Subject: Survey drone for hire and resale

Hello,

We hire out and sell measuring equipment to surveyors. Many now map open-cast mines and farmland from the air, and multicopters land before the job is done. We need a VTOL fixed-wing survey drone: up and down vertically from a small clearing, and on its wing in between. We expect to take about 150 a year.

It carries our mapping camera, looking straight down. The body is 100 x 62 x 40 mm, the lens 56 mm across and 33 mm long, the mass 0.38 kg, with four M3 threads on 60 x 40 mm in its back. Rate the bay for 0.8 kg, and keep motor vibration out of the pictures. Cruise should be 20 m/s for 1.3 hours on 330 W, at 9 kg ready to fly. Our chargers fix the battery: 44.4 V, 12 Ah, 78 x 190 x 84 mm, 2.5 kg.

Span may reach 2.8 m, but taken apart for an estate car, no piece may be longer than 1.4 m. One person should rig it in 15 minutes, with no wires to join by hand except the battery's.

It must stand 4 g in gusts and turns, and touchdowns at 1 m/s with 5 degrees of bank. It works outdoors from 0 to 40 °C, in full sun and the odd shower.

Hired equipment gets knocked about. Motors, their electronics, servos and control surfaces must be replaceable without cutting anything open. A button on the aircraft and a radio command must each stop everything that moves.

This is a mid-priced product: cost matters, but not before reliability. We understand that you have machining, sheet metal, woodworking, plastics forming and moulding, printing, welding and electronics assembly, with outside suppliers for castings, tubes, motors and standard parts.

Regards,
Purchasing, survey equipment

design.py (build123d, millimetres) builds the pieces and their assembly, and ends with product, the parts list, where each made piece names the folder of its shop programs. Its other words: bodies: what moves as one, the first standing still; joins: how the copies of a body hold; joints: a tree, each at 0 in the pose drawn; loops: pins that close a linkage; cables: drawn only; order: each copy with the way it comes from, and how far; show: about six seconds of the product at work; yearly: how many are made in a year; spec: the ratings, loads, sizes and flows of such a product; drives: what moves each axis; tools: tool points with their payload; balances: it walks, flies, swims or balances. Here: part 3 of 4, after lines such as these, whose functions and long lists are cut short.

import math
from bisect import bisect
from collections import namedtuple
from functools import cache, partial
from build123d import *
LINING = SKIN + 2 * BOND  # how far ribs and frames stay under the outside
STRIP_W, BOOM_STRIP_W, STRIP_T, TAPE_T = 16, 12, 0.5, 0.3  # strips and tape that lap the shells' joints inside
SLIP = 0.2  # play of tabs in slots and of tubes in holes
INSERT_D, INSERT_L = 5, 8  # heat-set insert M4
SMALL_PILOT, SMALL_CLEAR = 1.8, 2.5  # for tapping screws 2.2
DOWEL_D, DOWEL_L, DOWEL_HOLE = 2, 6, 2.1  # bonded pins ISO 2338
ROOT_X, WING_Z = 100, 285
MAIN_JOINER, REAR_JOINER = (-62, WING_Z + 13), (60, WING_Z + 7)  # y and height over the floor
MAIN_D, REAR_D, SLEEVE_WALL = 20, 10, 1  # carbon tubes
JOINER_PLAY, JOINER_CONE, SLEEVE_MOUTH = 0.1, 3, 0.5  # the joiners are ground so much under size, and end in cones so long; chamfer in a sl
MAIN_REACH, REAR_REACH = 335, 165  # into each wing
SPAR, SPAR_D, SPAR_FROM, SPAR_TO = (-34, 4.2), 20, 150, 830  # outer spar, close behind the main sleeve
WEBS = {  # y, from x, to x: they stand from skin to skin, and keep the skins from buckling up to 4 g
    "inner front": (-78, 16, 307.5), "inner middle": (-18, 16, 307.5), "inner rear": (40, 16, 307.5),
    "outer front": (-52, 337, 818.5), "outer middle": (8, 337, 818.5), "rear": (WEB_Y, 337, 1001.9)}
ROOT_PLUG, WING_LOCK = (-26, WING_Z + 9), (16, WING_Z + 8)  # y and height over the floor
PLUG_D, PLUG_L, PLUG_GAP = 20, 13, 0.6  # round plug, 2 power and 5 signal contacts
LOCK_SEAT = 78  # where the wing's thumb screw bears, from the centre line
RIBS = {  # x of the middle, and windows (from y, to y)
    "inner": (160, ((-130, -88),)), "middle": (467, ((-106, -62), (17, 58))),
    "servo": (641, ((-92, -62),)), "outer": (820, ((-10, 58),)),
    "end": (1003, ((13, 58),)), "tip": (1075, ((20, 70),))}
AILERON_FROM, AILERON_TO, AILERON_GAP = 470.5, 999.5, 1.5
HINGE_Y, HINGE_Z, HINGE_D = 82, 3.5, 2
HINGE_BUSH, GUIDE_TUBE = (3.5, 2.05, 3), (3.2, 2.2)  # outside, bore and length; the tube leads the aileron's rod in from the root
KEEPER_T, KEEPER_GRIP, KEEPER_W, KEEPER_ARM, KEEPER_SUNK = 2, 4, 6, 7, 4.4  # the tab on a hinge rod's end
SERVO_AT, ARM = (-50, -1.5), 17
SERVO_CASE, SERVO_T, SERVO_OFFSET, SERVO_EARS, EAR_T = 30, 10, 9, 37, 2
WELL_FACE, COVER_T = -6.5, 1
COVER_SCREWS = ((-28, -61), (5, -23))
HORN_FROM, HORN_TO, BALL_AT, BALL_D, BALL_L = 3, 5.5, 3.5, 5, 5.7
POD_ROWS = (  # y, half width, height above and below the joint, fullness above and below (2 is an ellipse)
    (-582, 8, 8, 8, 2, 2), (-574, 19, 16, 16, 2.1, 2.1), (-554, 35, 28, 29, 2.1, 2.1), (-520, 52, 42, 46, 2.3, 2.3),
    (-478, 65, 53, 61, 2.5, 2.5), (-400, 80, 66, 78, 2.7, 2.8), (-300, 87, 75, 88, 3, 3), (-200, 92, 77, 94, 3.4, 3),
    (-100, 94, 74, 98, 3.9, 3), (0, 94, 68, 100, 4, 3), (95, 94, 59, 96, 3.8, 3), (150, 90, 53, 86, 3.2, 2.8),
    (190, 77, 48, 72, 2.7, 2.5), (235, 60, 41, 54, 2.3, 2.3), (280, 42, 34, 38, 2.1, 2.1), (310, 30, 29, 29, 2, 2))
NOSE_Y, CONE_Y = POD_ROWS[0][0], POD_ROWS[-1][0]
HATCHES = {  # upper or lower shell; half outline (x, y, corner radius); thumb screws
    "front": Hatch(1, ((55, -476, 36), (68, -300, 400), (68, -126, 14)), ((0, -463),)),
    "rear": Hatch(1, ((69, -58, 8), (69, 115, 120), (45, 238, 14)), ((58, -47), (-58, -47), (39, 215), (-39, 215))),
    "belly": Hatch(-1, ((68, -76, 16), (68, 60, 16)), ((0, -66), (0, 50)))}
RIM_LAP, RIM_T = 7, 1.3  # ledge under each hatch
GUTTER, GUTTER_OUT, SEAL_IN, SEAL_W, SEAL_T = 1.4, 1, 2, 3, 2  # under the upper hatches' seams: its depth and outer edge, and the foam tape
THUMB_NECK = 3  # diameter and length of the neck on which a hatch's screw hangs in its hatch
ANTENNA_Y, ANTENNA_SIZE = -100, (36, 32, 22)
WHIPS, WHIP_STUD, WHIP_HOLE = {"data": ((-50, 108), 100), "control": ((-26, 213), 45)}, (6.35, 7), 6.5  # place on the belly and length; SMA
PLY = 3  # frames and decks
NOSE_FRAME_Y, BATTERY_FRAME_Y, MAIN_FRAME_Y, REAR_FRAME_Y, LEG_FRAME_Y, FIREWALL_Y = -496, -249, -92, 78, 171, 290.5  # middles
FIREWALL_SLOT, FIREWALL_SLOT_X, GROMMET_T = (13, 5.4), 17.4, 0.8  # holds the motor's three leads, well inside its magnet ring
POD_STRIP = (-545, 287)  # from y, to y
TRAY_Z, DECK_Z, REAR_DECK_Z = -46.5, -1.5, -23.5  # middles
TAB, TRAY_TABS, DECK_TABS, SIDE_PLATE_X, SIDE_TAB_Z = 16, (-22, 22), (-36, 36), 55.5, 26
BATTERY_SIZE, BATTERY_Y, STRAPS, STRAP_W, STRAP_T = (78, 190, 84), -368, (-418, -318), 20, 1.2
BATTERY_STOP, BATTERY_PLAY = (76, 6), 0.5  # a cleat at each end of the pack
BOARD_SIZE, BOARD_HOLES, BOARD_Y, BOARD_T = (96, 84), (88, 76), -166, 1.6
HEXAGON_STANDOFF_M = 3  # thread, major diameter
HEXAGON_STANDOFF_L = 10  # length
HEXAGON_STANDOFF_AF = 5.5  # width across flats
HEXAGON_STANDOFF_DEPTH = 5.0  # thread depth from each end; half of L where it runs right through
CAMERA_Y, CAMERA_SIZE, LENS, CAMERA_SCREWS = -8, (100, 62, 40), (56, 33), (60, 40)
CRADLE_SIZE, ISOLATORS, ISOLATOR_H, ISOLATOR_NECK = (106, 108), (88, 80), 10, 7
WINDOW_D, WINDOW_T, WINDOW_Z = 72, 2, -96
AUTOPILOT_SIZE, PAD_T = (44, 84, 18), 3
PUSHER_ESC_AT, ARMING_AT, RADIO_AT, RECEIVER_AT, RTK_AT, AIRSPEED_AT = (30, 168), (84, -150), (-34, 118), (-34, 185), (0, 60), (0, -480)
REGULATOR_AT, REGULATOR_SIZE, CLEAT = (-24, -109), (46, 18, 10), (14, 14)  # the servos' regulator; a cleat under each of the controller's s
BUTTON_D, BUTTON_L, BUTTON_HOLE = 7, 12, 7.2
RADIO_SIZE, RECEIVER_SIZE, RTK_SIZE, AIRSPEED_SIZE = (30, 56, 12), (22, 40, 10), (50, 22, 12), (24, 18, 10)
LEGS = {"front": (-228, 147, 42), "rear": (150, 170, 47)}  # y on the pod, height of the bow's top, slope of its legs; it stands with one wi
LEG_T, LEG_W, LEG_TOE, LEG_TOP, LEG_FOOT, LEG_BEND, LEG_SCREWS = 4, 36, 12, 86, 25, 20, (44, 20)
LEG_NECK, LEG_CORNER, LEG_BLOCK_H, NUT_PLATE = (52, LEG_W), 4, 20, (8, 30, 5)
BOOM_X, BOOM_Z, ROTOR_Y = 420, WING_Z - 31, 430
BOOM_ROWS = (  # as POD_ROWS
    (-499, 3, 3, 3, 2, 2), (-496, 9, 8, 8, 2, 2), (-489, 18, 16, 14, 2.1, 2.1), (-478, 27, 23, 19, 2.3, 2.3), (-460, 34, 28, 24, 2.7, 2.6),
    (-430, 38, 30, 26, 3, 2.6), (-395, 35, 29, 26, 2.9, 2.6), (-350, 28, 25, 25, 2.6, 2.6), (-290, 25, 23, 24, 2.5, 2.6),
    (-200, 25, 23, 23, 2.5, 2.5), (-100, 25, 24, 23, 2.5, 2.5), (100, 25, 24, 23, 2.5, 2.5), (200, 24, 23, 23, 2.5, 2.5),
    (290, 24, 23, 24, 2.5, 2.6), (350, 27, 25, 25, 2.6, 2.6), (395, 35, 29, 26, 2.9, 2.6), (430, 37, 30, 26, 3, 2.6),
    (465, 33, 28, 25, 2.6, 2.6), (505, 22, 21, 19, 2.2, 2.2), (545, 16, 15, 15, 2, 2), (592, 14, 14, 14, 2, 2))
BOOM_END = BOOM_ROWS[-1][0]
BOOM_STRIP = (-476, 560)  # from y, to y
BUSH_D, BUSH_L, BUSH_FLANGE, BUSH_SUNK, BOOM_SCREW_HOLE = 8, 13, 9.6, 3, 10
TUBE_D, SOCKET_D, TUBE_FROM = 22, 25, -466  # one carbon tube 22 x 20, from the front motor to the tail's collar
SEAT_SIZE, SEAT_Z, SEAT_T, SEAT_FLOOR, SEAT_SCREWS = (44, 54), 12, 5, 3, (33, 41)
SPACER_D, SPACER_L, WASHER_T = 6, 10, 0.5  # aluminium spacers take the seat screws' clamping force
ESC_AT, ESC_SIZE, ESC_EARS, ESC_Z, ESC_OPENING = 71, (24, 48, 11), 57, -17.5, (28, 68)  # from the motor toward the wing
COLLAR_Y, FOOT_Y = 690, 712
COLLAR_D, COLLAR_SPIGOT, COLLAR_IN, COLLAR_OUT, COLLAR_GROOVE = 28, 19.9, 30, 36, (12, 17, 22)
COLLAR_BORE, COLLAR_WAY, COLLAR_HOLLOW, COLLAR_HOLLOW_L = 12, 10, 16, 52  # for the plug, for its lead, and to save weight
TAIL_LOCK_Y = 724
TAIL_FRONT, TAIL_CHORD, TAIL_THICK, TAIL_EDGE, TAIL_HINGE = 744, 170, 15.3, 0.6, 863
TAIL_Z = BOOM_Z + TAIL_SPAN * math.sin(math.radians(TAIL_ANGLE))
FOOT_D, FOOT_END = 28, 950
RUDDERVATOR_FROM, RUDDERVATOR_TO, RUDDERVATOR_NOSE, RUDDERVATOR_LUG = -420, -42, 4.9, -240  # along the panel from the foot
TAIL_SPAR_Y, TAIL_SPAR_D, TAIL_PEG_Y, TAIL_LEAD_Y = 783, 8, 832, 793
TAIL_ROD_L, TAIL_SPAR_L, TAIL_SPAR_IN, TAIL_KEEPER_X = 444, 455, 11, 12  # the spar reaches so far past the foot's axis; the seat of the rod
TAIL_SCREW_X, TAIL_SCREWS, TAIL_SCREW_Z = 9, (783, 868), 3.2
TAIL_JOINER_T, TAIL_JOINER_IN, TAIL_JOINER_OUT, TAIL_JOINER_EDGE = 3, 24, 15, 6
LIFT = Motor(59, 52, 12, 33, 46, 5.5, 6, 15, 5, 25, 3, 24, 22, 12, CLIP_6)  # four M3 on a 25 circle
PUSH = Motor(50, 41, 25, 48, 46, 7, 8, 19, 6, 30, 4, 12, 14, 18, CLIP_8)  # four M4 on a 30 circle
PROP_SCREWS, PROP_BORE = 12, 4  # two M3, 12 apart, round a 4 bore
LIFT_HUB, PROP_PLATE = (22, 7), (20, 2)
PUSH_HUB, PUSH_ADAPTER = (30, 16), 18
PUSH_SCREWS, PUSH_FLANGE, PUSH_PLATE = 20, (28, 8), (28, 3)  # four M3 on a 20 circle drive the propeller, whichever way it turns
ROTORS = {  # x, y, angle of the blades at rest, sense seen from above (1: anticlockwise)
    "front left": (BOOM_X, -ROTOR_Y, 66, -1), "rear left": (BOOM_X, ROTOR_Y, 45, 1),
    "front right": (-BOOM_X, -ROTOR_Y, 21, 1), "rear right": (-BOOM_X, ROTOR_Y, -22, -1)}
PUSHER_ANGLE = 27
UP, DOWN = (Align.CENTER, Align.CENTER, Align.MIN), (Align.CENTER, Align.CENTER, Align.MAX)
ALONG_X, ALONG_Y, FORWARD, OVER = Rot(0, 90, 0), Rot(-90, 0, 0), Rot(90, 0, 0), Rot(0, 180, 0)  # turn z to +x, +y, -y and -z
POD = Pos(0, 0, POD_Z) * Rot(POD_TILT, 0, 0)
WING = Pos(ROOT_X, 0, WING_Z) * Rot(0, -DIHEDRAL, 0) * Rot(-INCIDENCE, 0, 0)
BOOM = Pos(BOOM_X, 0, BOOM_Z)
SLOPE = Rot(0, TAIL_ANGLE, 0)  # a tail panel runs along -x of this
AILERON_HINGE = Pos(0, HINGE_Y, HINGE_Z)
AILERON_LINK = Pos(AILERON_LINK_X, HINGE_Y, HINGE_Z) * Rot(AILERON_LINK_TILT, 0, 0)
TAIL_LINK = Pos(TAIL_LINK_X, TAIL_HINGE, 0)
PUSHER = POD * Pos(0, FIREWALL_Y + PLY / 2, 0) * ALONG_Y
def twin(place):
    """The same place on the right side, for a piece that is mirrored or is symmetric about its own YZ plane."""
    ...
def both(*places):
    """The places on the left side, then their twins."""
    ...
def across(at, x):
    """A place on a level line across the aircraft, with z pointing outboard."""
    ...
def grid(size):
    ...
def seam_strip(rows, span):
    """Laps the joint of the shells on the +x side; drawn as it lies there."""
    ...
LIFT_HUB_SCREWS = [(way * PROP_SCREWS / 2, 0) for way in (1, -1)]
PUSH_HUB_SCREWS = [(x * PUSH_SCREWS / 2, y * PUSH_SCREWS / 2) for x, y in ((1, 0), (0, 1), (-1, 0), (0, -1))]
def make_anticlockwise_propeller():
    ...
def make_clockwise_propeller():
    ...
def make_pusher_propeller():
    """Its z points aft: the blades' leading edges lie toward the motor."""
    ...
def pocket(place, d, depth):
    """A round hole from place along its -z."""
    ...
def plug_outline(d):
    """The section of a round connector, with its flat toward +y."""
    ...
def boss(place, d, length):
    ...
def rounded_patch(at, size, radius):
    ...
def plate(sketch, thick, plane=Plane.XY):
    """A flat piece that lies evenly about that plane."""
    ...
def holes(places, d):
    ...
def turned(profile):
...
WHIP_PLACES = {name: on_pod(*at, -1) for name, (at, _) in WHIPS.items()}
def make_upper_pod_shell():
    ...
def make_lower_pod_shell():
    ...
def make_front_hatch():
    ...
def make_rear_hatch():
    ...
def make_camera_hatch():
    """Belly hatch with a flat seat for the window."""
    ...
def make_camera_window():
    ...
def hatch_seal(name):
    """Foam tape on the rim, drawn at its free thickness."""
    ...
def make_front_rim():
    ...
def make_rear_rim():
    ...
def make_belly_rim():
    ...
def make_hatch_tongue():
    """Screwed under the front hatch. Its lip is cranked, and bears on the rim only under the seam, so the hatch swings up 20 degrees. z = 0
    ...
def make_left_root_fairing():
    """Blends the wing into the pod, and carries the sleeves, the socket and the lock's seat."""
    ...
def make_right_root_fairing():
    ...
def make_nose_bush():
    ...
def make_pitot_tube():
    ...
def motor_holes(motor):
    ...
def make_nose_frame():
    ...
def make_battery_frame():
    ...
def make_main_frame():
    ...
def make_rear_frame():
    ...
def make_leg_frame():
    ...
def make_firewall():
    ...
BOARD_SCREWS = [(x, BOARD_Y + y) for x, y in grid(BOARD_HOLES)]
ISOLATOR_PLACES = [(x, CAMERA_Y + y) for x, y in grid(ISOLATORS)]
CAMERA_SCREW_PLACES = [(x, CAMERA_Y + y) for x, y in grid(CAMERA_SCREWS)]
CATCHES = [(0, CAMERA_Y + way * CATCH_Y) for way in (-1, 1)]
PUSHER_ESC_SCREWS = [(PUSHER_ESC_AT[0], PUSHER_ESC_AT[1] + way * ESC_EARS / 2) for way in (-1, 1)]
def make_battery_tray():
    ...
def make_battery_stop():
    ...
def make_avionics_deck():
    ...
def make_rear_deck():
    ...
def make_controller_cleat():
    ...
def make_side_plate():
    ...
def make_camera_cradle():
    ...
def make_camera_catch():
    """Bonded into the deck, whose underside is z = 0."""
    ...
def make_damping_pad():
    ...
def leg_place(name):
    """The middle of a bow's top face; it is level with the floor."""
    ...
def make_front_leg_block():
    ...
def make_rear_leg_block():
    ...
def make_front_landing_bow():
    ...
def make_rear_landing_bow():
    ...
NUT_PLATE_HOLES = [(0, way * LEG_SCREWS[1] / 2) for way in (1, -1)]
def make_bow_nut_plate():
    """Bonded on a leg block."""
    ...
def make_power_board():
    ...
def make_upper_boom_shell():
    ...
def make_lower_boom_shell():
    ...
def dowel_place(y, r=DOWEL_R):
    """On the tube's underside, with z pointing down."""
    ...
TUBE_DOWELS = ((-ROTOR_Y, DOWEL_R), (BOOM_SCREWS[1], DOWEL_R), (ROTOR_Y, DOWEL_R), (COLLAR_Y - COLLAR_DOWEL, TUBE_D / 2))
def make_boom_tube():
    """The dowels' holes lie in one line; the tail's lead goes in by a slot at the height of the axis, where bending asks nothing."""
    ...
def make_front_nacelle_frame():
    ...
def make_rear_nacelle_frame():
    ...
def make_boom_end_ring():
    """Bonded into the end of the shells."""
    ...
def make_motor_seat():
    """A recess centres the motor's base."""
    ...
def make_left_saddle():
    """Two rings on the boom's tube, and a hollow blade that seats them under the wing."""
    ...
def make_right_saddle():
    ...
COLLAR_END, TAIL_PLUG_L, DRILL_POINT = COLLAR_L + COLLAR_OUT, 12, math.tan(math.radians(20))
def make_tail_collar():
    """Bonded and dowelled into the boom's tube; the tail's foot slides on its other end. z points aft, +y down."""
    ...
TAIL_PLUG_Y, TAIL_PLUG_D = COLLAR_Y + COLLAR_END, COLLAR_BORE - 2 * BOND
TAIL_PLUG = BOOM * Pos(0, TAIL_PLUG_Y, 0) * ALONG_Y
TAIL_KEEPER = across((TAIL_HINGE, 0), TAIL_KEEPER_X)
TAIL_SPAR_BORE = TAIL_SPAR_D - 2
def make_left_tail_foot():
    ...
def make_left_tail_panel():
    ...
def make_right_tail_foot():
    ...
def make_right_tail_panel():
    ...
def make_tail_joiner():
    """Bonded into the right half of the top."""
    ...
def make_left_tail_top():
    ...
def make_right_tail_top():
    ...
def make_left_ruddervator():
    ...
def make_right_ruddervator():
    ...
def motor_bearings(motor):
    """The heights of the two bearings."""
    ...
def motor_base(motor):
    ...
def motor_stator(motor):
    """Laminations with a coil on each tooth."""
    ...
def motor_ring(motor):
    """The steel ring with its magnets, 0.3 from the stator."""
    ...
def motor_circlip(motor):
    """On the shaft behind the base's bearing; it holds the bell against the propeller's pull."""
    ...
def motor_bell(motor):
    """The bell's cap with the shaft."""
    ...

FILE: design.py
def make_lift_motor_bell():
    with BuildPart() as bell:
        add(motor_bell(LIFT))
        boss(Pos(0, 0, LIFT.height + LIFT_HUB[1] + 1), PROP_BORE, LIFT_HUB[1] + 1)
        for x, y in LIFT_HUB_SCREWS:
            pocket(Pos(x, y, LIFT.height), 3, 7)
    return bell.part


PUSH_SEAT = PUSH.height + PUSH_ADAPTER


def make_pusher_motor_bell():
    with BuildPart() as bell:
        add(motor_bell(PUSH))
        boss(Pos(0, 0, PUSH_SEAT), 16, PUSH_ADAPTER)
        boss(Pos(0, 0, PUSH_SEAT), *PUSH_FLANGE)
        boss(Pos(0, 0, PUSH_SEAT + PUSH_HUB[1] + PUSH_PLATE[1]), PUSH.shaft, PUSH_HUB[1] + PUSH_PLATE[1])
        for x, y in PUSH_HUB_SCREWS:
            pocket(Pos(x, y, PUSH_SEAT), 3, PUSH_FLANGE[1])
    return bell.part


def clamp_plate(size, bore, screws):
    with BuildSketch() as clamp:
        Circle(size[0] / 2)
        holes([(0, 0)], bore + SLIP)
        holes(screws, 3.2)
    return plate(clamp.sketch, size[1])


def make_hub_clamp_plate():
    return clamp_plate(PROP_PLATE, PROP_BORE, LIFT_HUB_SCREWS)


def make_pusher_clamp_plate():
    return clamp_plate(PUSH_PLATE, PUSH.shaft, PUSH_HUB_SCREWS)


# ---------------------------------------------------------------- other bought parts
def case(size, radius, edge=0):
    """A closed housing that stands on z = 0."""
    with BuildPart() as box:
        extrude(rounded_patch((0, 0), size[:2], radius), amount=size[2])
        if edge:
            fillet(box.edges().group_by(Axis.Z)[-1], edge)
    return box.part


def make_motor_controller():
    """Its ears lie on z = 0, its fins point to +z."""
    wide, long, high = ESC_SIZE
    with BuildPart() as esc:
        add(case(ESC_SIZE, 2))
        with BuildSketch():
            SlotOverall(ESC_EARS + 7, 8, rotation=90)
            holes([(0, way * ESC_EARS / 2) for way in (1, -1)], SMALL_CLEAR)
        extrude(amount=1.5)
        with Locations((0, 0, high)), GridLocations(3.6, 0, 6, 1):
            Box(2, long, 6, mode=Mode.SUBTRACT)
    return esc.part


def make_battery():
    with BuildPart() as pack:
        Box(*BATTERY_SIZE, align=UP)
        fillet(pack.edges().filter_by(Axis.Y).group_by(Axis.Z)[-1], 5)
    return pack.part


def make_battery_strap():
    """Round the battery and through the tray; z = 0 is the tray's top."""
    wide, _, high = BATTERY_SIZE
    with BuildPart() as strap:
        for grow, mode in ((STRAP_T, Mode.ADD), (0, Mode.SUBTRACT)):
            with BuildSketch(Plane.XZ) as loop:
                with Locations((0, (high - PLY) / 2)):
                    Rectangle(wide + 2 * grow, high + PLY + 2 * grow)
                fillet(loop.vertices().group_by(Axis.Y)[-1], 5 + grow)
            extrude(amount=STRAP_W / 2, both=True, mode=mode)
    return strap.part


def make_camera():
    """It hangs under z = 0, and looks down."""
    with BuildPart() as camera:
        with Locations(OVER):
            add(case(CAMERA_SIZE, 6, 2))
        boss(Pos(0, 0, -CAMERA_SIZE[2]), LENS[0], LENS[1])
        pocket(Pos(0, 0, -CAMERA_SIZE[2] - LENS[1]) * OVER, LENS[0] - 14, 3)
        for x, y in grid(CAMERA_SCREWS):
            pocket(Pos(x, y, 0), 3, 7)
    return camera.part


def make_isolator():
    """Hollow damping ball that buttons into cradle and deck. Four of 1.6 N/mm carry the camera at 20 Hz, far under the propellers' 90 to 100."""
    neck, middle = ISOLATOR_NECK / 2, ISOLATOR_H / 2
    outside = [(neck, -PLY - 1.5), (neck + 1.2, -PLY - 0.6), (neck + 1.2, -PLY), (neck, -PLY), (neck, 0), (neck + 1.5, 0), (neck + 3.5, middle - 1.5)]
    half = [(neck + 2.3, middle - 1.2), (2, 1.2), (2, -PLY - 1.5), *outside]
    return turned(half + [(r, ISOLATOR_H - z) for r, z in half[::-1]])


def round_plug(d, length, male):
    """One half of a keyed round connector; the halves meet at z = 0, and its body lies toward -z."""
    with BuildPart() as half:
        extrude(Pos(0, 0, -length) * plug_outline(d), amount=length - PLUG_GAP)
        with BuildSketch(Plane.XY.offset(-PLUG_GAP)):
            Circle(0.35 * d + (0 if male else 0.1))
            with Locations((0, 0.3 * d + (0 if male else 0.1))):
                Rectangle(d, d, align=(Align.CENTER, Align.MIN), mode=Mode.SUBTRACT)  # key
        extrude(amount=7 if male else -6.5, mode=Mode.ADD if male else Mode.SUBTRACT)
    return half.part


def sleeve(d, length, plugged):
    """Carbon tube for a joiner of that diameter; its mouths are chamfered, or its far end is plugged."""
    r, outside, mouth = d / 2, d / 2 + SLEEVE_WALL, SLEEVE_MOUTH
    far = ((0, length), (0, length - 2), (r, length - 2)) if plugged else ((r + mouth, length), (r, length - 2 * mouth))
    return turned(((r, 2 * mouth), (r + mouth, 0), (outside, 0), (outside, length), *far))


def joiner(d, bore, length):
    r, tip = (d - JOINER_PLAY) / 2, bore / 2 + 0.3
    return turned(((bore / 2, 0), (tip, 0), (r, JOINER_CONE), (r, length - JOINER_CONE), (tip, length), (bore / 2, length)))


def whip(length):
    """Its stud goes through the shell, toward -z."""
    return turned(((0, -WHIP_STUD[1]), (WHIP_STUD[0] / 2, -WHIP_STUD[1]), (WHIP_STUD[0] / 2, 0), (5, 0), (5, 12), (2.5, 18), (2, length - 1), (1, length), (0, length)))


def make_dowel():
    r, end = DOWEL_D / 2, DOWEL_D / 10
    return turned(((0, 0), (r - end, 0), (r, end), (r, DOWEL_L - end), (r - end, DOWEL_L), (0, DOWEL_L)))


def make_grommet():
    """Lines a slot of the firewall; its flange lies under z = 0."""
    with BuildPart() as grommet:
        for grow, start, length, mode in ((1.5, -1, 1, Mode.ADD), (0, 0, PLY, Mode.ADD), (-GROMMET_T, -1, PLY + 1, Mode.SUBTRACT)):
            with BuildSketch(Plane.XY.offset(start)):
                SlotOverall(*(size + 2 * grow for size in FIREWALL_SLOT), rotation=90)
            extrude(amount=length, mode=mode)
    return grommet.part


def make_arming_button():
    return turned(((0, -BUTTON_L), (BUTTON_D / 2, -BUTTON_L), (BUTTON_D / 2, 0), (5.5, 0), (5.5, 2), (3, 2), (3, 5), (0, 5)))


def screw(d, length, head, high, domed=False):
    """The head stands on z = 0, the shank points to -z."""
    with BuildPart() as part:
        add(turned(((0, -length), (0.38 * d, -length), (d / 2, 0.12 * d - length), (d / 2, 0), (head / 2, 0),
                    *(((head / 2, 0.2 * high), (0.42 * head, 0.65 * high), (0.25 * head, high)) if domed else ((head / 2, 0.9 * high), (0.45 * head, high))), (0, high))))
        with BuildSketch(Plane.XY.offset(high)):
            RegularPolygon(0.36 * d, 6)
        extrude(amount=-0.6 * high, mode=Mode.SUBTRACT)
    return part.part

def tapping_screw(d, length, head, high):
    with BuildPart() as part:
        add(turned(((0, -length), (0.2, -length), (d / 2, 0.8 * d - length), (d / 2, 0), (head / 2, 0), (head / 2, 0.55 * high), (head / 3, high), (0, high))))
        with Locations((0, 0, high)):
            for angle in (0, 90):
                Box(0.5 * head, 0.12 * head, high, rotation=(0, 0, angle), mode=Mode.SUBTRACT)
    return part.part


def thumb_screw(length, head, high, collar=0, neck=0):
    """M4; a collar of 8 lifts the head of the high form, and a neck makes it captive."""
    shank = ((2, -neck), (neck / 2, -neck), (neck / 2, 0)) if neck else ((2, 0),)
    rise = ((4, 0), (4, collar), (head / 2, collar)) if collar else ((head / 2, 0),)
    return turned(((0, -length), (1.6, -length), (2, 0.4 - length), *shank, *rise, (head / 2, high - 1), (head / 2 - 1.5, high), (0, high)))


def nut(d, flats, high, ring=0):
    with BuildPart() as part:
        with BuildSketch():
            RegularPolygon(flats / 2, 6, major_radius=False)
        extrude(amount=high)
        if ring:
            Cylinder(0.46 * flats, ring, align=UP)
        Hole(d / 2)
    return part.part


def make_hexagon_standoff_standoff():
    up = (Align.CENTER, Align.CENTER, Align.MIN)
    with BuildPart() as standoff:
        Cylinder(0.59 * HEXAGON_STANDOFF_AF, HEXAGON_STANDOFF_L, align=up)
        chamfer(standoff.edges().filter_by(GeomType.CIRCLE), 0.08 * HEXAGON_STANDOFF_AF)  # turned ends, which cut the hexagon's corners
        with BuildSketch():
            RegularPolygon(HEXAGON_STANDOFF_AF / 2, 6, major_radius=False, rotation=30)
        extrude(amount=HEXAGON_STANDOFF_L, mode=Mode.INTERSECT)
        with Locations((0, 0, 0), (0, 0, HEXAGON_STANDOFF_L - HEXAGON_STANDOFF_DEPTH)):
            Cylinder(HEXAGON_STANDOFF_M / 2, HEXAGON_STANDOFF_DEPTH, align=up, mode=Mode.SUBTRACT)  # threads, at their major diameter
    return standoff.part


def make_insert():
    with BuildPart() as insert:
        Cylinder(INSERT_D / 2, INSERT_L, align=DOWN)
        Hole(2)
    return insert.part


# ---------------------------------------------------------------- places
WINGS, BOOMS = both(WING), both(BOOM)
LEFT_NACELLES = (BOOM * Pos(0, -ROTOR_Y, 0), BOOM * Pos(0, ROTOR_Y, 0) * Rot(0, 0, 180))
NACELLES = both(*LEFT_NACELLES)  # in the order of ROTORS
MOTOR_Z = SEAT_Z + SEAT_FLOOR
BELLS = [Pos(x, y, BOOM_Z + MOTOR_Z) * Rot(0, 0, angle) for x, y, angle, _ in ROTORS.values()]
HUBS = [bell * Pos(0, 0, LIFT.height) for bell in BELLS]
PUSHER_BELL = PUSHER * Rot(0, 0, -PUSHER_ANGLE)
TAIL = BOOM * SLOPE
LEFT_LINKS = (WING * AILERON_LINK, TAIL * TAIL_LINK)
SURFACES = ("left aileron", "left ruddervator", "right aileron", "right ruddervator")
AILERON_PLACE = WING * AILERON_HINGE
PUSHROD_PLACE = ARM_PIN * Pos(HORN_TO + BALL_AT, 0, 0) * Rot(math.degrees(math.atan(SERVO_AT[1] / SERVO_AT[0])), 0, 0)
SLEEVE_FROM, POD_SLEEVE = ROOT_X + 0.6, 2 * ROOT_X - 3
MAIN_L, REAR_L = (2 * (ROOT_X + reach - 2) for reach in (MAIN_REACH, REAR_REACH))
AILERON_ROD_L, GUIDE_TUBE_L = 1013, 464  # the rod still fills its last bush when the wing has grown with heat
KEEPERS = both(WING * AILERON_KEEPER, TAIL * TAIL_KEEPER)  # in the order of SURFACES
AILERON_BUSHES = [x - HINGE_BUSH[2] / 2 for x in (*LUGS, RIBS["end"][0])] + flap_bushes(AILERON_FROM, AILERON_TO, LUGS)  # three in the wing, four in the aileron
TAIL_BUSHES = [RUDDERVATOR_TO + 1, RUDDERVATOR_LUG - HINGE_BUSH[2] / 2, RUDDERVATOR_FROM - 1 - HINGE_BUSH[2]] + flap_bushes(RUDDERVATOR_FROM, RUDDERVATOR_TO, [RUDDERVATOR_LUG])
TRAY_TOP, DECK_TOP, REAR_DECK_TOP = (z + PLY / 2 for z in (TRAY_Z, DECK_Z, REAR_DECK_Z))
CRADLE_TOP = DECK_TOP - PLY - ISOLATOR_H
BOARD_Z = TRAY_TOP + HEXAGON_STANDOFF_L
BATTERY_STOPS = [(0, BATTERY_Y + end * ((BATTERY_SIZE[1] + BATTERY_STOP[1]) / 2 + BATTERY_PLAY)) for end in (-1, 1)]
KNOBS = [POD * place for name in HATCHES for place in hatch_screws(name)]


def in_nacelles(*places):
    return both(*[nacelle * place for nacelle in LEFT_NACELLES for place in places])


def in_links(*places):
    return both(*[link * place for link in LEFT_LINKS for place in places])


def on_plate(places, z):
    return [POD * Pos(x, y, z) for x, y in places]


def strip_places(*places):
    return [place * turn for place in places for turn in (Pos(), OVER)]


def web_places(name):
    return both(WING * Pos(0, WEBS[name][0], 0) * Rot(0, 0, -90))


def copies(part, places):
    return [place * part for place in places]


if __name__ == "__main__":
    small_screw, insert = tapping_screw(2.2, 6.5, 4.2, 1.8), make_insert()
    power_plug, power_socket = round_plug(PLUG_D, PLUG_L, True), round_plug(PLUG_D, PLUG_L, False)
    lift_propellers = {1: make_anticlockwise_propeller(), -1: make_clockwise_propeller()}
    senses = [sense for *_, sense in ROTORS.values()]
    assembly = Compound(children=[
        POD * make_lower_pod_shell(),  # Lower pod shell-1
        *copies(seam_strip(POD_ROWS, POD_STRIP), strip_places(POD)),  # Pod seam strip
        POD * make_upper_pod_shell(),  # Upper pod shell-1
        POD * make_front_hatch(),  # Front hatch-1
        POD * make_rear_hatch(),  # Rear hatch-1
        POD * make_camera_hatch(),  # Camera hatch-1
        POD * Pos(0, CAMERA_Y, WINDOW_Z + WINDOW_T / 2) * make_camera_window(),  # Camera window-1
        POD * make_front_rim(),  # Front rim-1
        POD * make_rear_rim(),  # Rear rim-1
        POD * make_belly_rim(),  # Belly rim-1
        POD * hatch_seal("front"),  # Front hatch seal-1
        POD * hatch_seal("rear"),  # Rear hatch seal-1
        *copies(make_hatch_tongue(), [POD * place for place in TONGUES]),  # Hatch tongue
        *copies(small_screw, [POD * place for place in TONGUE_SCREWS]),  # Tongue screw
        *copies(small_screw, [POD * place for place in KEEPER_SCREWS]),  # Rim screw
        *copies(insert, [place * Pos(0, 0, -LINING - RIM_T / 2) for place in KNOBS]),  # Hatch insert
        *copies(thumb_screw(8, 13, 5, neck=THUMB_NECK), KNOBS),  # Hatch thumb screw
        WING * make_left_root_fairing(),  # Left root fairing-1
        twin(WING) * make_right_root_fairing(),  # Right root fairing-1
        POD * Pos(0, NOSE_Y, 0) * FORWARD * make_nose_bush(),  # Nose bush-1
        POD * Pos(0, NOSE_FRAME_Y + 12, 0) * FORWARD * make_pitot_tube(),  # Pitot tube-1
        POD * ANTENNA * case(ANTENNA_SIZE, 9, 3),  # GNSS antenna-1
        POD * Pos(0, NOSE_FRAME_Y, 0) * make_nose_frame(),  # Nose frame-1
        POD * Pos(0, BATTERY_FRAME_Y, 0) * make_battery_frame(),  # Battery frame-1
        POD * Pos(0, MAIN_FRAME_Y, 0) * make_main_frame(),  # Main frame-1
        POD * Pos(0, REAR_FRAME_Y, 0) * make_rear_frame(),  # Rear frame-1
        POD * Pos(0, LEG_FRAME_Y, 0) * make_leg_frame(),  # Leg frame-1
        POD * Pos(0, FIREWALL_Y, 0) * make_firewall(),  # Firewall-1
        PUSHER * Pos(FIREWALL_SLOT_X, 0, -PLY) * make_grommet(),  # Firewall grommet-1
        POD * Pos(0, 0, TRAY_Z) * make_battery_tray(),  # Battery tray-1
        *copies(make_battery_stop(), on_plate(BATTERY_STOPS, TRAY_TOP + PLY / 2)),  # Battery stop
        POD * Pos(0, 0, DECK_Z) * make_avionics_deck(),  # Avionics deck-1
        POD * Pos(0, 0, REAR_DECK_Z) * make_rear_deck(),  # Rear deck-1
        *copies(make_controller_cleat(), on_plate(PUSHER_ESC_SCREWS, REAR_DECK_Z - PLY)),  # Controller cleat
        *copies(make_side_plate(), both(POD * Pos(SIDE_PLATE_X, 0, 0))),  # Side plate
        across(MAIN_JOINER, -POD_SLEEVE / 2) * sleeve(MAIN_D, POD_SLEEVE, False),  # Main pod sleeve-1
        across(REAR_JOINER, -POD_SLEEVE / 2) * sleeve(REAR_D, POD_SLEEVE, False),  # Rear pod sleeve-1
        across(MAIN_JOINER, -MAIN_L / 2) * joiner(MAIN_D, MAIN_D - 3, MAIN_L),  # Main joiner-1
        across(REAR_JOINER, -REAR_L / 2) * joiner(REAR_D, REAR_D - 2, REAR_L),  # Rear joiner-1
        *copies(power_socket, both(across(ROOT_PLUG, ROOT_FACE))),  # Root socket
        *copies(thumb_screw(30, 16, 9.5, 6), both(across(WING_LOCK, LOCK_SEAT) * OVER)),  # Wing thumb screw
        POD * make_front_leg_block(),  # Front leg block-1
        POD * make_rear_leg_block(),  # Rear leg block-1
        leg_place("front") * make_front_landing_bow(),  # Front landing bow-1
        leg_place("rear") * make_rear_landing_bow(),  # Rear landing bow-1
        *copies(make_bow_nut_plate(), [leg_place(name) * Pos(way * LEG_SCREWS[0] / 2, 0, LEG_BLOCK_H + NUT_PLATE[2] / 2) for name in LEGS for way in (1, -1)]),  # Bow nut plate
        *copies(screw(4, 30, 7.6, 2.2, True), [leg_place(name) * Pos(x, y, -LEG_T) * OVER for name in LEGS for x, y in grid(LEG_SCREWS)]),  # Bow screw
        POD * Pos(0, BATTERY_Y, TRAY_TOP) * make_battery(),  # Battery-1
        *copies(make_battery_strap(), on_plate([(0, y) for y in STRAPS], TRAY_TOP)),  # Battery strap
        POD * Pos(0, BOARD_Y, BOARD_Z) * make_power_board(),  # Power board-1
        *copies(make_hexagon_standoff_standoff(), on_plate(BOARD_SCREWS, TRAY_TOP)),  # Board standoff
        *copies(screw(3, 6, 5.7, 1.65, True), on_plate(BOARD_SCREWS, BOARD_Z + BOARD_T) + [place * OVER for place in on_plate(BOARD_SCREWS, TRAY_TOP - PLY)]),  # Board screw
        POD * Pos(0, CAMERA_Y, DECK_TOP + PAD_T / 2) * make_damping_pad(),  # Damping pad-1
        POD * Pos(0, CAMERA_Y, DECK_TOP + PAD_T) * case(AUTOPILOT_SIZE, 4, 2),  # Autopilot-1
        POD * Pos(*RTK_AT, DECK_TOP) * case(RTK_SIZE, 2, 1),  # RTK receiver-1
        POD * Pos(*RADIO_AT, REAR_DECK_TOP) * case(RADIO_SIZE, 2, 1),  # Data radio-1
        POD * Pos(*RECEIVER_AT, REAR_DECK_TOP) * case(RECEIVER_SIZE, 2, 1),  # Control receiver-1
        POD * Pos(*AIRSPEED_AT, TRAY_TOP) * case(AIRSPEED_SIZE, 2, 1),  # Airspeed sensor-1
        POD * Pos(*REGULATOR_AT, TRAY_TOP) * case(REGULATOR_SIZE, 2, 1),  # Servo regulator-1
        POD * WHIP_PLACES["data"] * whip(WHIPS["data"][1]),  # Data antenna-1
        POD * WHIP_PLACES["control"] * whip(WHIPS["control"][1]),  # Control antenna-1
        *copies(nut(WHIP_STUD[0], 8, 1.6), [POD * place * Pos(0, 0, -LINING - SLIP) * OVER for place in WHIP_PLACES.values()]),  # Antenna nut
        POD * BUTTON * make_arming_button(),  # Arming and stop button-1
        POD * BUTTON * Pos(0, 0, -LINING - SLIP) * OVER * nut(BUTTON_D, 9, 2),  # Button nut-1
        POD * Pos(0, CAMERA_Y, CRADLE_TOP - PLY / 2) * make_camera_cradle(),  # Camera cradle-1
        POD * Pos(0, CAMERA_Y, CRADLE_TOP - PLY) * make_camera(),  # Camera-1
        *copies(screw(3, 8, 5.7, 1.65, True), on_plate(CAMERA_SCREW_PLACES, CRADLE_TOP)),  # Camera screw
        *copies(make_isolator(), on_plate(ISOLATOR_PLACES, CRADLE_TOP)),  # Camera isolator
        *copies(make_camera_catch(), on_plate(CATCHES, DECK_TOP - PLY)),  # Camera catch
        PUSHER * motor_base(PUSH),  # Pusher motor base-1
        PUSHER * motor_stator(PUSH),  # Pusher motor stator-1
        *copies(tube(PUSH.bearing, PUSH.shaft, PUSH.bearing_w), [PUSHER * Pos(0, 0, z) for z in motor_bearings(PUSH)]),  # Pusher motor bearing
        PUSHER_BELL * motor_ring(PUSH),  # Pusher motor magnet ring-1
        PUSHER_BELL * make_pusher_motor_bell(),  # Pusher motor bell-1
        PUSHER_BELL * motor_circlip(PUSH),  # Pusher motor circlip-1
        *copies(screw(4, 8, 7, 4), [PUSHER * Pos(x, y, -PLY) * OVER for x, y in motor_holes(PUSH)]),  # Pusher motor screw
        PUSHER_BELL * Pos(0, 0, PUSH_SEAT) * make_pusher_propeller(),  # Pusher propeller-1
        PUSHER_BELL * Pos(0, 0, PUSH_SEAT + PUSH_HUB[1] + PUSH_PLATE[1] / 2) * make_pusher_clamp_plate(),  # Pusher clamp plate-1
        *copies(screw(3, 25, 5.5, 3), [PUSHER_BELL * Pos(x, y, PUSH_SEAT + PUSH_HUB[1] + PUSH_PLATE[1]) for x, y in PUSH_HUB_SCREWS]),  # Pusher hub screw
        *copies(make_motor_controller(), in_nacelles(Pos(0, ESC_AT, ESC_Z) * OVER) + on_plate([PUSHER_ESC_AT], REAR_DECK_TOP)),  # Motor controller
        *copies(small_screw, in_nacelles(*[Pos(0, ESC_AT + way * ESC_EARS / 2, ESC_Z - 1.5) * OVER for way in (1, -1)])),  # Controller screw
        *copies(tapping_screw(2.2, 9.5, 4.2, 1.8), on_plate(PUSHER_ESC_SCREWS, REAR_DECK_TOP + 1.5)),  # Deck screw
        WING * make_left_lower_wing_skin(),  # Left lower wing skin-1
        WING * make_left_upper_wing_skin(),  # Left upper wing skin-1
        twin(WING) * make_right_lower_wing_skin(),  # Right lower wing skin-1
        twin(WING) * make_right_upper_wing_skin(),  # Right upper wing skin-1
        WING * make_left_root_rib(),  # Left root rib-1
        twin(WING) * make_right_root_rib(),  # Right root rib-1
        WING * make_left_boom_rib(),  # Left boom rib-1
        twin(WING) * make_right_boom_rib(),  # Right boom rib-1
        *copies(make_inner_rib(), both(WING * Pos(RIBS["inner"][0], 0, 0))),  # Inner rib
        *copies(make_middle_rib(), both(WING * Pos(RIBS["middle"][0], 0, 0))),  # Middle rib
        *copies(make_servo_rib(), both(WING * Pos(RIBS["servo"][0], 0, 0))),  # Servo rib
        *copies(make_outer_rib(), both(WING * Pos(RIBS["outer"][0], 0, 0))),  # Outer rib
        *copies(make_end_rib(), both(WING * Pos(RIBS["end"][0], 0, 0))),  # End rib
        *copies(make_tip_rib(), both(WING * Pos(RIBS["tip"][0], 0, 0))),  # Tip rib
        *copies(make_inner_front_web(), web_places("inner front")),  # Inner front web
        *copies(make_inner_middle_web(), web_places("inner middle")),  # Inner middle web
        *copies(make_inner_rear_web(), web_places("inner rear")),  # Inner rear web
        *copies(make_outer_front_web(), web_places("outer front")),  # Outer front web
        *copies(make_outer_middle_web(), web_places("outer middle")),  # Outer middle web
        *copies(make_rear_web(), web_places("rear")),  # Rear web
        WING * make_left_nose_tape(),  # Left nose tape-1
        twin(WING) * make_right_nose_tape(),  # Right nose tape-1
        *copies(sleeve(MAIN_D, MAIN_REACH, True), both(across(MAIN_JOINER, SLEEVE_FROM))),  # Main wing sleeve
        *copies(sleeve(REAR_D, REAR_REACH, True), both(across(REAR_JOINER, SLEEVE_FROM))),  # Rear wing sleeve
        *copies(tube(SPAR_D, SPAR_D - 2, SPAR_TO - SPAR_FROM), both(WING * across(SPAR, SPAR_FROM))),  # Wing spar
        *copies(insert, both(LOCK_INSERT)),  # Lock insert
        *copies(power_plug, both(across(ROOT_PLUG, ROOT_FACE) * OVER)),  # Root plug
        *copies(power_socket, both(BOOM_PLUG * OVER)),  # Boom socket
        *copies(make_boom_bush(), both(*BUSH_PLACES)),  # Boom bush
        *copies(screw(4, 20, 7, 4), both(*[place * Pos(0, 0, BUSH_L) for place in BUSH_PLACES])),  # Boom screw
        WING * make_left_servo_well(),  # Left servo well-1
        twin(WING) * make_right_servo_well(),  # Right servo well-1
        AILERON_PLACE * make_left_aileron(),  # Left aileron-1
        twin(AILERON_PLACE) * make_right_aileron(),  # Right aileron-1
        AILERON_PLACE * make_left_aileron_tip(),  # Left aileron tip-1
        twin(AILERON_PLACE) * make_right_aileron_tip(),  # Right aileron tip-1
        *copies(hinge_rod(AILERON_ROD_L), [place * Pos(0, 0, KEEPER_GRIP) * OVER for place in KEEPERS[::2]]),  # Aileron hinge rod
        *copies(tube(*GUIDE_TUBE, GUIDE_TUBE_L), [place * Pos(0, 0, -SLIP) * OVER for place in KEEPERS[::2]]),  # Rod guide tube
        *copies(tube(*HINGE_BUSH), both(*[WING * across((HINGE_Y, HINGE_Z), x) for x in AILERON_BUSHES])),  # Aileron bush
        *copies(make_rod_keeper(), KEEPERS),  # Rod keeper
        *copies(small_screw, [place * Pos(0, KEEPER_ARM, KEEPER_T) for place in KEEPERS]),  # Keeper screw
        *copies(make_lower_boom_shell(), BOOMS),  # Lower boom shell
        *copies(make_upper_boom_shell(), BOOMS),  # Upper boom shell
        *copies(seam_strip(BOOM_ROWS, BOOM_STRIP), strip_places(*BOOMS)),  # Boom seam strip
        *copies(make_boom_end_ring(), both(BOOM * Pos(0, BOOM_END, 0) * FORWARD)),  # Boom end ring
        BOOM * make_left_saddle(),  # Left saddle-1
        twin(BOOM) * make_right_saddle(),  # Right saddle-1
        *copies(insert, both(*BUSH_PLACES)),  # Saddle insert
        *copies(power_plug, both(BOOM_PLUG)),  # Boom plug
        *copies(make_boom_tube(), BOOMS),  # Boom tube
        *copies(make_dowel(), both(*[BOOM * dowel_place(y, r) * OVER for y, r in TUBE_DOWELS])),  # Boom dowel
        *copies(make_front_nacelle_frame(), NACELLES[::2]),  # Front nacelle frame
        *copies(make_rear_nacelle_frame(), NACELLES[1::2]),  # Rear nacelle frame
        *copies(make_motor_seat(), in_nacelles(Pos(0, 0, SEAT_Z))),  # Motor seat
        *copies(tube(SPACER_D, 3.2, SPACER_L), in_nacelles(*[Pos(x, y, SEAT_Z - SPACER_L) for x, y in grid(SEAT_SCREWS)])),  # Seat spacer
        *copies(tube(7, 3.2, WASHER_T), in_nacelles(*[Pos(x, y, SEAT_Z - SPACER_L) * OVER for x, y in grid(SEAT_SCREWS)])),  # Seat washer
        *copies(screw(3, 16, 5.7, 1.65, True), in_nacelles(*[Pos(x, y, SEAT_Z - SPACER_L - WASHER_T) * OVER for x, y in grid(SEAT_SCREWS)])),  # Seat screw
        *copies(motor_base(LIFT), in_nacelles(Pos(0, 0, MOTOR_Z))),  # Lift motor base
        *copies(motor_stator(LIFT), in_nacelles(Pos(0, 0, MOTOR_Z))),  # Lift motor stator
        *copies(tube(LIFT.bearing, LIFT.shaft, LIFT.bearing_w), in_nacelles(*[Pos(0, 0, MOTOR_Z + z) for z in motor_bearings(LIFT)])),  # Lift motor bearing
        *copies(motor_ring(LIFT), BELLS),  # Lift motor magnet ring
        *copies(make_lift_motor_bell(), BELLS),  # Lift motor bell
        *copies(motor_circlip(LIFT), BELLS),  # Lift motor circlip
        *copies(screw(3, 8, 5.7, 1.65, True), in_nacelles(*[Pos(x, y, SEAT_Z) * OVER for x, y in motor_holes(LIFT)])),  # Lift motor screw
        *copies(lift_propellers[1], [hub for hub, sense in zip(HUBS, senses) if sense > 0]),  # Lift propeller CCW
        *copies(lift_propellers[-1], [hub for hub, sense in zip(HUBS, senses) if sense < 0]),  # Lift propeller CW
        *copies(make_hub_clamp_plate(), [hub * Pos(0, 0, LIFT_HUB[1] + PROP_PLATE[1] / 2) for hub in HUBS]),  # Hub clamp plate
        *copies(screw(3, 14, 5.7, 1.65, True), [hub * Pos(x, y, LIFT_HUB[1] + PROP_PLATE[1]) for hub in HUBS for x, y in LIFT_HUB_SCREWS]),  # Hub screw
        *copies(make_tail_collar(), both(BOOM * Pos(0, COLLAR_Y, 0) * ALONG_Y)),  # Tail collar
        *copies(round_plug(TAIL_PLUG_D, TAIL_PLUG_L, False), both(TAIL_PLUG)),  # Tail socket
        *copies(round_plug(TAIL_PLUG_D, TAIL_PLUG_L, True), both(TAIL_PLUG * OVER)),  # Tail plug
        *copies(thumb_screw(8, 16, 9.5, 6), both(BOOM * Pos(0, TAIL_LOCK_Y, 0.8 - FOOT_D / 2) * OVER)),  # Tail thumb screw
        TAIL * make_left_tail_foot(),  # Left tail foot-1
        twin(TAIL) * make_right_tail_foot(),  # Right tail foot-1
        TAIL * make_left_tail_panel(),  # Left tail panel-1
        twin(TAIL) * make_right_tail_panel(),  # Right tail panel-1
        Pos(0, 0, TAIL_Z) * make_left_tail_top(),  # Left tail top-1
        Pos(0, 0, TAIL_Z) * make_right_tail_top(),  # Right tail top-1
        Pos(0, 0, TAIL_Z) * make_tail_joiner(),  # Tail joiner-1
        *copies(screw(3, 6, 5.7, 1.65, True), [Pos(TAIL_SCREW_X, y, TAIL_Z + TAIL_SCREW_Z) for y in TAIL_SCREWS]),  # Tail screw
        *copies(tube(TAIL_SPAR_D, TAIL_SPAR_BORE, TAIL_SPAR_L), both(TAIL * across((TAIL_SPAR_Y, 0), TAIL_SPAR_IN) * OVER)),  # Tail spar
        TAIL * Pos(0, TAIL_HINGE, 0) * make_left_ruddervator(),  # Left ruddervator-1
        twin(TAIL * Pos(0, TAIL_HINGE, 0)) * make_right_ruddervator(),  # Right ruddervator-1
        *copies(hinge_rod(TAIL_ROD_L), [place * Pos(0, 0, KEEPER_GRIP) * OVER for place in KEEPERS[1::2]]),  # Tail hinge rod
        *copies(tube(*HINGE_BUSH), both(*[TAIL * across((TAIL_HINGE, 0), x) for x in TAIL_BUSHES])),  # Ruddervator bush
        *copies(make_servo_case(), in_links(SERVO_PLACE)),  # Servo case
        *copies(make_servo_output(), in_links(SERVO_PLACE * Rot(0, 0, 90))),  # Servo output
        *copies(small_screw, in_links(*[Pos(x, y, SERVO_AT[1] - EAR_T / 2) * OVER for x, y in EAR_SCREWS])),  # Servo screw
        *copies(make_servo_cover(), in_links(Pos(0, 0, WELL_FACE - COVER_T / 2) * ALONG_X)),  # Servo cover
        *copies(small_screw, in_links(*[Pos(x, y, WELL_FACE - COVER_T) * OVER for x, y in COVER_SCREWS])),  # Cover screw
        *copies(make_pushrod(), in_links(PUSHROD_PLACE)),  # Pushrod
        *copies(make_link_ball(), in_links(*[pin * Pos(HORN_TO, 0, 0) * ALONG_X for pin in (ARM_PIN, HORN_PIN)])),  # Link ball
        *copies(screw(2, 10, 3.8, 2), in_links(*[pin * Pos(HORN_TO + BALL_L, 0, 0) * ALONG_X for pin in (ARM_PIN, HORN_PIN)])),  # Link screw
        *copies(nut(2, 4, 1.6), in_links(*[pin * Pos(HORN_FROM, 0, 0) * ALONG_X * OVER for pin in (ARM_PIN, HORN_PIN)])),  # Link nut
    ])


# ---------------------------------------------------------------- the product: pieces
def made(material, finish, *names):
    return {name: {"folder": name.lower().replace(" ", "_"), "material": material, "finish": finish} for name in names}


def bought(what, material, finish, grams, threads=()):
    return {"bought": what, "material": material, "finish": finish, "grams": grams, **({"threads": list(threads)} if threads else {})}


def thread(d, at, start, end, male=False):
    return {"male": male, "d": d, "pitch": {3: 0.5, 4: 0.7, 6.35: 0.706, 7: 0.75}[d], "from": [*at, start], "to": [*at, end]}


def carbon(d, bore, length, more=""):
    grams = round(math.pi / 4 * (d * d - bore * bore) * length * 1.55e-3, 1)
    return bought(f"carbon fibre {f'tube {d} x {bore}' if bore else f'rod {d}'}, {length:g} long{more}", "carbon fibre", "black", grams)


def sides(*names):
    return [f"{side} {name}" for name in names for side in ("Left", "Right")]


LIFT_MOTOR = "brushless outrunner motor 5212, 210 KV, 12S, 20 A, 900 W, sensorless"
PUSH_MOTOR = "brushless outrunner motor 4125, 200 KV, 12S, 28 A, 1200 W, sensorless"
SERVO = "thin wing servo 10 mm, metal gears 250:1, potentiometer, 0.9 N m and 1.75 A stalled at 6 V"
PUSHROD = "M2 pushrod with two ball links, 50 between centres"
WING_PLUG = "keyed round connector 20 mm, 2 power contacts 45 A and 5 signal contacts 5 A"
WEB_NAMES = [f"{name.capitalize()} web" for name in WEBS]
TAIL_CONNECTOR = "keyed round connector 12 mm, 3 contacts 3 A"

pieces = {
    **made("ASA", "white paint", "Lower pod shell", "Upper pod shell", "Front hatch", "Rear hatch", "Lower boom shell", "Upper boom shell", *sides("lower wing skin", "upper wing skin")),
    **made("ASA", "white plastic", "Servo cover", *WEB_NAMES),
    **made("PA12", "white paint", "Camera hatch", *sides("root fairing", "aileron", "aileron tip", "saddle", "tail foot", "tail panel", "tail top", "ruddervator")),
    **made("PA12", "white plastic", "Front rim", "Rear rim", "Belly rim", "Hatch tongue", "Front leg block", "Rear leg block", "Front nacelle frame", "Rear nacelle frame", *sides("root rib", "boom rib", "servo well"),
           "Boom end ring", "Rod keeper", "Camera catch"),
    **made("plywood", "plywood", "Nose frame", "Battery frame", "Main frame", "Rear frame", "Leg frame", "Battery tray", "Battery stop", "Avionics deck", "Rear deck", "Side plate", "Camera cradle", "Controller cleat",
           "Inner rib", "Middle rib", "Servo rib", "Outer rib", "End rib", "Tip rib"),
    **made("aluminium 6061-T6", "black anodised", "Motor seat", "Boom bush", "Firewall"),
    **made("aluminium 7075-T6", "black anodised", "Front landing bow", "Rear landing bow"),
    **made("aluminium 6061-T6", "aluminium", "Tail collar", "Tail joiner", "Hub clamp plate", "Pusher clamp plate", "Bow nut plate"),
    **made("aluminium 6061-T6", "white paint", "Nose bush"),
    **made("acrylic", "clear", "Camera window"),
    **made("foam", "dark grey foam", "Damping pad"),
    **made("FR4", "green", "Power board"),
    "Main pod sleeve": carbon(MAIN_D + 2 * SLEEVE_WALL, MAIN_D, POD_SLEEVE, ", bore H8, both mouths chamfered"),
    "Rear pod sleeve": carbon(REAR_D + 2 * SLEEVE_WALL, REAR_D, POD_SLEEVE, ", bore H8, both mouths chamfered"),
    "Main joiner": carbon(MAIN_D - JOINER_PLAY, MAIN_D - 3, MAIN_L, ", ground to h8, ends coned"),
    "Rear joiner": carbon(REAR_D - JOINER_PLAY, REAR_D - 2, REAR_L, ", ground to h8, ends coned"),
    "Main wing sleeve": carbon(MAIN_D + 2 * SLEEVE_WALL, MAIN_D, MAIN_REACH, ", bore H8, mouth chamfered, far end plugged"),
    "Rear wing sleeve": carbon(REAR_D + 2 * SLEEVE_WALL, REAR_D, REAR_REACH, ", bore H8, mouth chamfered, far end plugged"),
    "Wing spar": carbon(SPAR_D, SPAR_D - 2, SPAR_TO - SPAR_FROM),
    "Boom tube": carbon(TUBE_D, TUBE_D - 2, COLLAR_Y - TUBE_FROM, ", drilled and slotted"),
    "Tail spar": carbon(TAIL_SPAR_D, TAIL_SPAR_BORE, TAIL_SPAR_L),
    "Aileron hinge rod": carbon(HINGE_D, 0, AILERON_ROD_L),
    "Tail hinge rod": carbon(HINGE_D, 0, TAIL_ROD_L),
    "Rod guide tube": bought(f"nylon Bowden tube 3.2 x 2.2, {GUIDE_TUBE_L} long", "PA12", "white plastic", 2),
    **{name: bought("plain polymer bush 2 x 3.5 x 3, bore E10", "PA6 with solid lubricant", "dark grey plastic", 0.03) for name in ("Aileron bush", "Ruddervator bush")},
    "Pod seam strip": {**bought(f"ASA strip {STRIP_W} x {STRIP_T}, off the roll", "ASA", "white plastic", 7.3), "flexible": True},
    "Boom seam strip": {**bought(f"ASA strip {BOOM_STRIP_W} x {STRIP_T}, off the roll", "ASA", "white plastic", 6.7), "flexible": True},
    **{name: {**bought(f"glass-fibre tape {STRIP_W} wide, off the roll", "glass fabric", "white fabric", 7), "flexible": True} for name in sides("nose tape")},
    **{f"{end} hatch seal": bought(f"self-adhesive soft foam sealing tape {SEAL_W} x {SEAL_T}, off the roll", "foam", "dark grey foam", 0.5) for end in ("Front", "Rear")},
    "Lift motor base": bought(LIFT_MOTOR, "aluminium 7075", "black anodised", 26, [thread(3, at, 0, LIFT.base_t) for at in motor_holes(LIFT)]),
    "Lift motor stator": bought(LIFT_MOTOR, "copper on silicon steel", "copper", 98),
    "Lift motor bearing": bought(LIFT_MOTOR, "bearing steel", "steel", 4),
    "Lift motor magnet ring": bought(LIFT_MOTOR, "steel and magnets", "black", 48),
    "Lift motor bell": bought(LIFT_MOTOR, "aluminium 7075", "aluminium", 28, [thread(3, at, LIFT.height, LIFT.height - 7) for at in LIFT_HUB_SCREWS]),
    "Lift motor circlip": bought(LIFT_MOTOR, "stainless spring steel", "stainless steel", 0.14),
    "Pusher motor base": bought(PUSH_MOTOR, "aluminium 7075", "black anodised", 34, [thread(4, at, 0, PUSH.base_t) for at in motor_holes(PUSH)]),
    "Pusher motor stator": bought(PUSH_MOTOR, "copper on silicon steel", "copper", 130),
    "Pusher motor bearing": bought(PUSH_MOTOR, "bearing steel", "steel", 7),
    "Pusher motor magnet ring": bought(PUSH_MOTOR, "steel and magnets", "black", 76),
    "Pusher motor bell": bought(PUSH_MOTOR, "aluminium 7075", "black anodised", 56, [thread(3, at, PUSH_SEAT, PUSH_SEAT - PUSH_FLANGE[1]) for at in PUSH_HUB_SCREWS]),
    "Pusher motor circlip": bought(PUSH_MOTOR, "stainless spring steel", "stainless steel", 0.24),
    "Lift propeller CCW": bought("carbon propeller 16 x 7 inch, anticlockwise", "carbon fibre", "#4a5062 plastic", 27),
    "Lift propeller CW": bought("carbon propeller 16 x 7 inch, clockwise", "carbon fibre", "#4a5062 plastic", 27),
    "Pusher propeller": bought("varnished wooden pusher propeller 16 x 10 inch, hub drilled for four M3", "beech", "#d8955a paint", 36),
    "Motor controller": bought("brushless speed controller (ESC) 40 A, 12S, with heat sink and settable current limit", "aluminium", "black anodised", 42),
    "Servo case": bought(SERVO, "aluminium", "black anodised", 25),
    "Servo output": bought(SERVO, "aluminium", "#c0281e paint", 2),
    "Pushrod": bought(PUSHROD, "stainless steel and nylon", "black plastic", 2),
    "Link ball": bought(PUSHROD, "brass", "brass", 0.5),
    "Battery": bought("lithium-ion battery pack 12S, 44.4 V 12 Ah, with protection board, 125 A fuse, thermistor, 8 AWG leads and AS150U anti-spark plug", "lithium cells", "#2a3340 plastic", 2500),
    "Battery strap": {**bought("hook-and-loop battery strap 20 wide", "nylon webbing", "black fabric", 6), "flexible": True},
    "Autopilot": bought("flight controller board in a case, with two inertial units, barometer and two supply inputs, 5 V 3 W", "plastic", "#d9641e plastic", 75),
    "RTK receiver": bought("RTK satellite receiver, 5 V 1 W", "plastic", "black plastic", 25),
    "GNSS antenna": bought("GNSS patch antenna with compass, on an adhesive pad", "plastic", "#2b2f38 plastic", 30),
    "Data radio": bought("900 MHz data radio, 5 V 2 W", "plastic", "#24508c plastic", 28),
    "Control receiver": bought("2.4 GHz control receiver, 5 V", "plastic", "black plastic", 12),
    "Data antenna": bought("900 MHz whip antenna on an SMA bulkhead, with coaxial lead", "rubber on brass", "black rubber", 9, [thread(WHIP_STUD[0], (0, 0), 0, -WHIP_STUD[1], True)]),
    "Control antenna": bought("2.4 GHz whip antenna on an SMA bulkhead, with coaxial lead", "rubber on brass", "black rubber", 6, [thread(WHIP_STUD[0], (0, 0), 0, -WHIP_STUD[1], True)]),
    "Antenna nut": bought("SMA panel nut 1/4-36, 8 x 1.6", "brass", "brass", 0.3, [thread(WHIP_STUD[0], (0, 0), 0, 1.6)]),
    "Servo regulator": bought("step-down regulator, 12S to 6 V, 10 A", "plastic", "black plastic", 21),
    "Airspeed sensor": bought("differential pressure sensor for airspeed, 5 V", "plastic", "black plastic", 6),
    "Pitot tube": bought("pitot-static tube 5 x 160", "aluminium", "aluminium", 7),
    "Arming and stop button": bought("panel push button, M7 x 0.75, one closing contact", "plastic", "red plastic", 3, [thread(BUTTON_D, (0, 0), 0, -BUTTON_L, True)]),
    "Button nut": bought("panel nut M7 x 0.75, 9 x 2", "brass", "nickel", 0.5, [thread(BUTTON_D, (0, 0), 0, 2)]),
    "Camera": bought("mapping camera 24 MP with 25 mm lens, 5 V 5 W", "aluminium and glass", "black", 380, [thread(3, at, 0, -7) for at in grid(CAMERA_SCREWS)]),
    "Camera isolator": bought("hollow damping ball 14 x 10 for 7 holes, silicone 30 Shore A, 1.6 N/mm", "silicone", "blue rubber", 0.8),
    **{name: bought(f"{WING_PLUG}, {kind}", "PA6 and gilded brass", "#d9b21e plastic", 8) for name, kind in (("Root socket", "socket"), ("Root plug", "plug"), ("Boom socket", "socket"), ("Boom plug", "plug"))},
    **{f"Tail {kind}": bought(f"{TAIL_CONNECTOR}, {kind}", "PA6 and gilded brass", "black plastic", 2) for kind in ("socket", "plug")},
    "Board standoff": bought("hexagon standoff M3 x 10, female-female, 5.5 across flats, brass", "brass", "brass", 1.76, [thread(3, (0, 0), end, HEXAGON_STANDOFF_DEPTH) for end in (0, HEXAGON_STANDOFF_L)]),
    "Seat spacer": bought("aluminium round spacer M3 x 10, plain, outside 6", "aluminium", "aluminium", 0.55),
    "Hatch thumb screw": bought("captive nylon thumb screw M4 x 8, necked, head 13 x 5", "PA6", "white plastic", 0.9, [thread(4, (0, 0), -THUMB_NECK, -8, True)]),
    "Wing thumb screw": bought("knurled thumb screw M4 x 30, with collar, head 16 x 9.5", "aluminium", "aluminium", 3.6, [thread(4, (0, 0), 0, -30, True)]),
    "Tail thumb screw": bought("knurled thumb screw M4 x 8, with collar, head 16 x 9.5", "aluminium", "aluminium", 2.9, [thread(4, (0, 0), 0, -8, True)]),
    "Firewall grommet": bought("oval rubber grommet for a slot 13 x 5.4", "rubber", "black rubber", 0.3),
    **{name: {"bought": "INSERT M4x8"} for name in ("Hatch insert", "Lock insert", "Saddle insert")},
    **{name: {"bought": size, "finish": "stainless steel"} for name, size in {
        "Tongue screw": "TAPPING 2.2x6.5", "Rim screw": "TAPPING 2.2x6.5", "Controller screw": "TAPPING 2.2x6.5", "Servo screw": "TAPPING 2.2x6.5", "Cover screw": "TAPPING 2.2x6.5",
        "Keeper screw": "TAPPING 2.2x6.5", "Deck screw": "TAPPING 2.2x9.5", "Seat screw": "ISO7380 M3x16", "Seat washer": "ISO7089 M3", "Boom dowel": "ISO2338 2x6",
        "Board screw": "ISO7380 M3x6", "Camera screw": "ISO7380 M3x8", "Lift motor screw": "ISO7380 M3x8", "Pusher motor screw": "ISO4762 M4x8", "Pusher hub screw": "ISO4762 M3x25",
        "Bow screw": "ISO7380 M4x30", "Link screw": "ISO4762 M2x10", "Link nut": "ISO4032 M2"}.items()},
    **{name: {"bought": size, "finish": "blackened steel"} for name, size in {"Boom screw": "ISO4762 M4x20", "Hub screw": "ISO7380 M3x14", "Tail screw": "ISO7380 M3x6"}.items()},
}
pieces["Tail joiner"]["threads"] = [thread(3, (TAIL_SCREW_X, y), TAIL_JOINER_T / 2, -TAIL_JOINER_T / 2) for y in TAIL_SCREWS]
pieces["Motor seat"]["threads"] = [thread(3, at, 0, SEAT_T) for at in grid(SEAT_SCREWS)]
pieces["Bow nut plate"]["threads"] = [thread(4, at, -NUT_PLATE[2] / 2, NUT_PLATE[2] / 2) for at in NUT_PLATE_HOLES]
pieces["Tail collar"]["threads"] = [{"male": False, "d": 4, "pitch": 0.7, "from": [0, COLLAR_SPIGOT / 2, TAIL_LOCK_Y - COLLAR_Y], "to": [0, COLLAR_WAY / 2, TAIL_LOCK_Y - COLLAR_Y]}]


# ---------------------------------------------------------------- the product: joints, joins and order
def of(name, k=0, each=1):
    """The names of the copies that the k-th side, nacelle or linkage has of a piece."""
    return [f"{name}-{k * each + i + 1}" for i in range(each)]


def point(place):
    return [round(v, 3) for v in place.position]


def way(place, x=0, y=0, z=1):
    return [round(v, 5) for v in (place * Pos(x, y, z)).position - place.position]


def put(names, direction, travel):
    return {"put": names, "from": direction, "travel": travel}


def glued(names, *others):
    return [[a, b, "glue"] for a in names for b in others]


def bushes(k):
    """The bushes of the k-th control surface: those in wing or tail, and those in the surface."""
    names = of("Ruddervator bush", k // 2, len(TAIL_BUSHES)) if k % 2 else of("Aileron bush", k // 2, len(AILERON_BUSHES))
    return names[:3], names[3:]


HAND = ("Left", "Right")
LINKS = both(*LEFT_LINKS)
PROPELLERS = ["Lift propeller CW-1", "Lift propeller CCW-1", "Lift propeller CCW-2", "Lift propeller CW-2"]
bodies, joints, loops, drives = {"airframe": []}, [], [], []
for k, name in enumerate(ROTORS):
    rotor = f"{name} rotor"
    bodies[rotor] = [*of("Lift motor magnet ring", k), *of("Lift motor bell", k), *of("Lift motor circlip", k), PROPELLERS[k], *of("Hub clamp plate", k), *of("Hub screw", k, 2)]
    joints.append({"name": rotor, "type": "hinge", "on": "airframe", "moves": rotor, "at": point(BELLS[k]), "axis": [0, 0, ROTORS[name][3]]})
    drives.append({"joint": rotor, "by": [*of("Lift motor stator", k), *of("Lift motor magnet ring", k)], "rated": 0.65, "peak": 0.9, "speed": 45000})
bodies["pusher"] = ["Pusher motor magnet ring-1", "Pusher motor bell-1", "Pusher motor circlip-1", "Pusher propeller-1", "Pusher clamp plate-1", *of("Pusher hub screw", 0, 4)]
joints.append({"name": "pusher", "type": "hinge", "on": "airframe", "moves": "pusher", "at": point(PUSHER), "axis": way(PUSHER, z=-1)})
drives.append({"joint": "pusher", "by": ["Pusher motor stator-1", "Pusher motor magnet ring-1"], "rated": 0.9, "peak": 1.3, "speed": 45000})
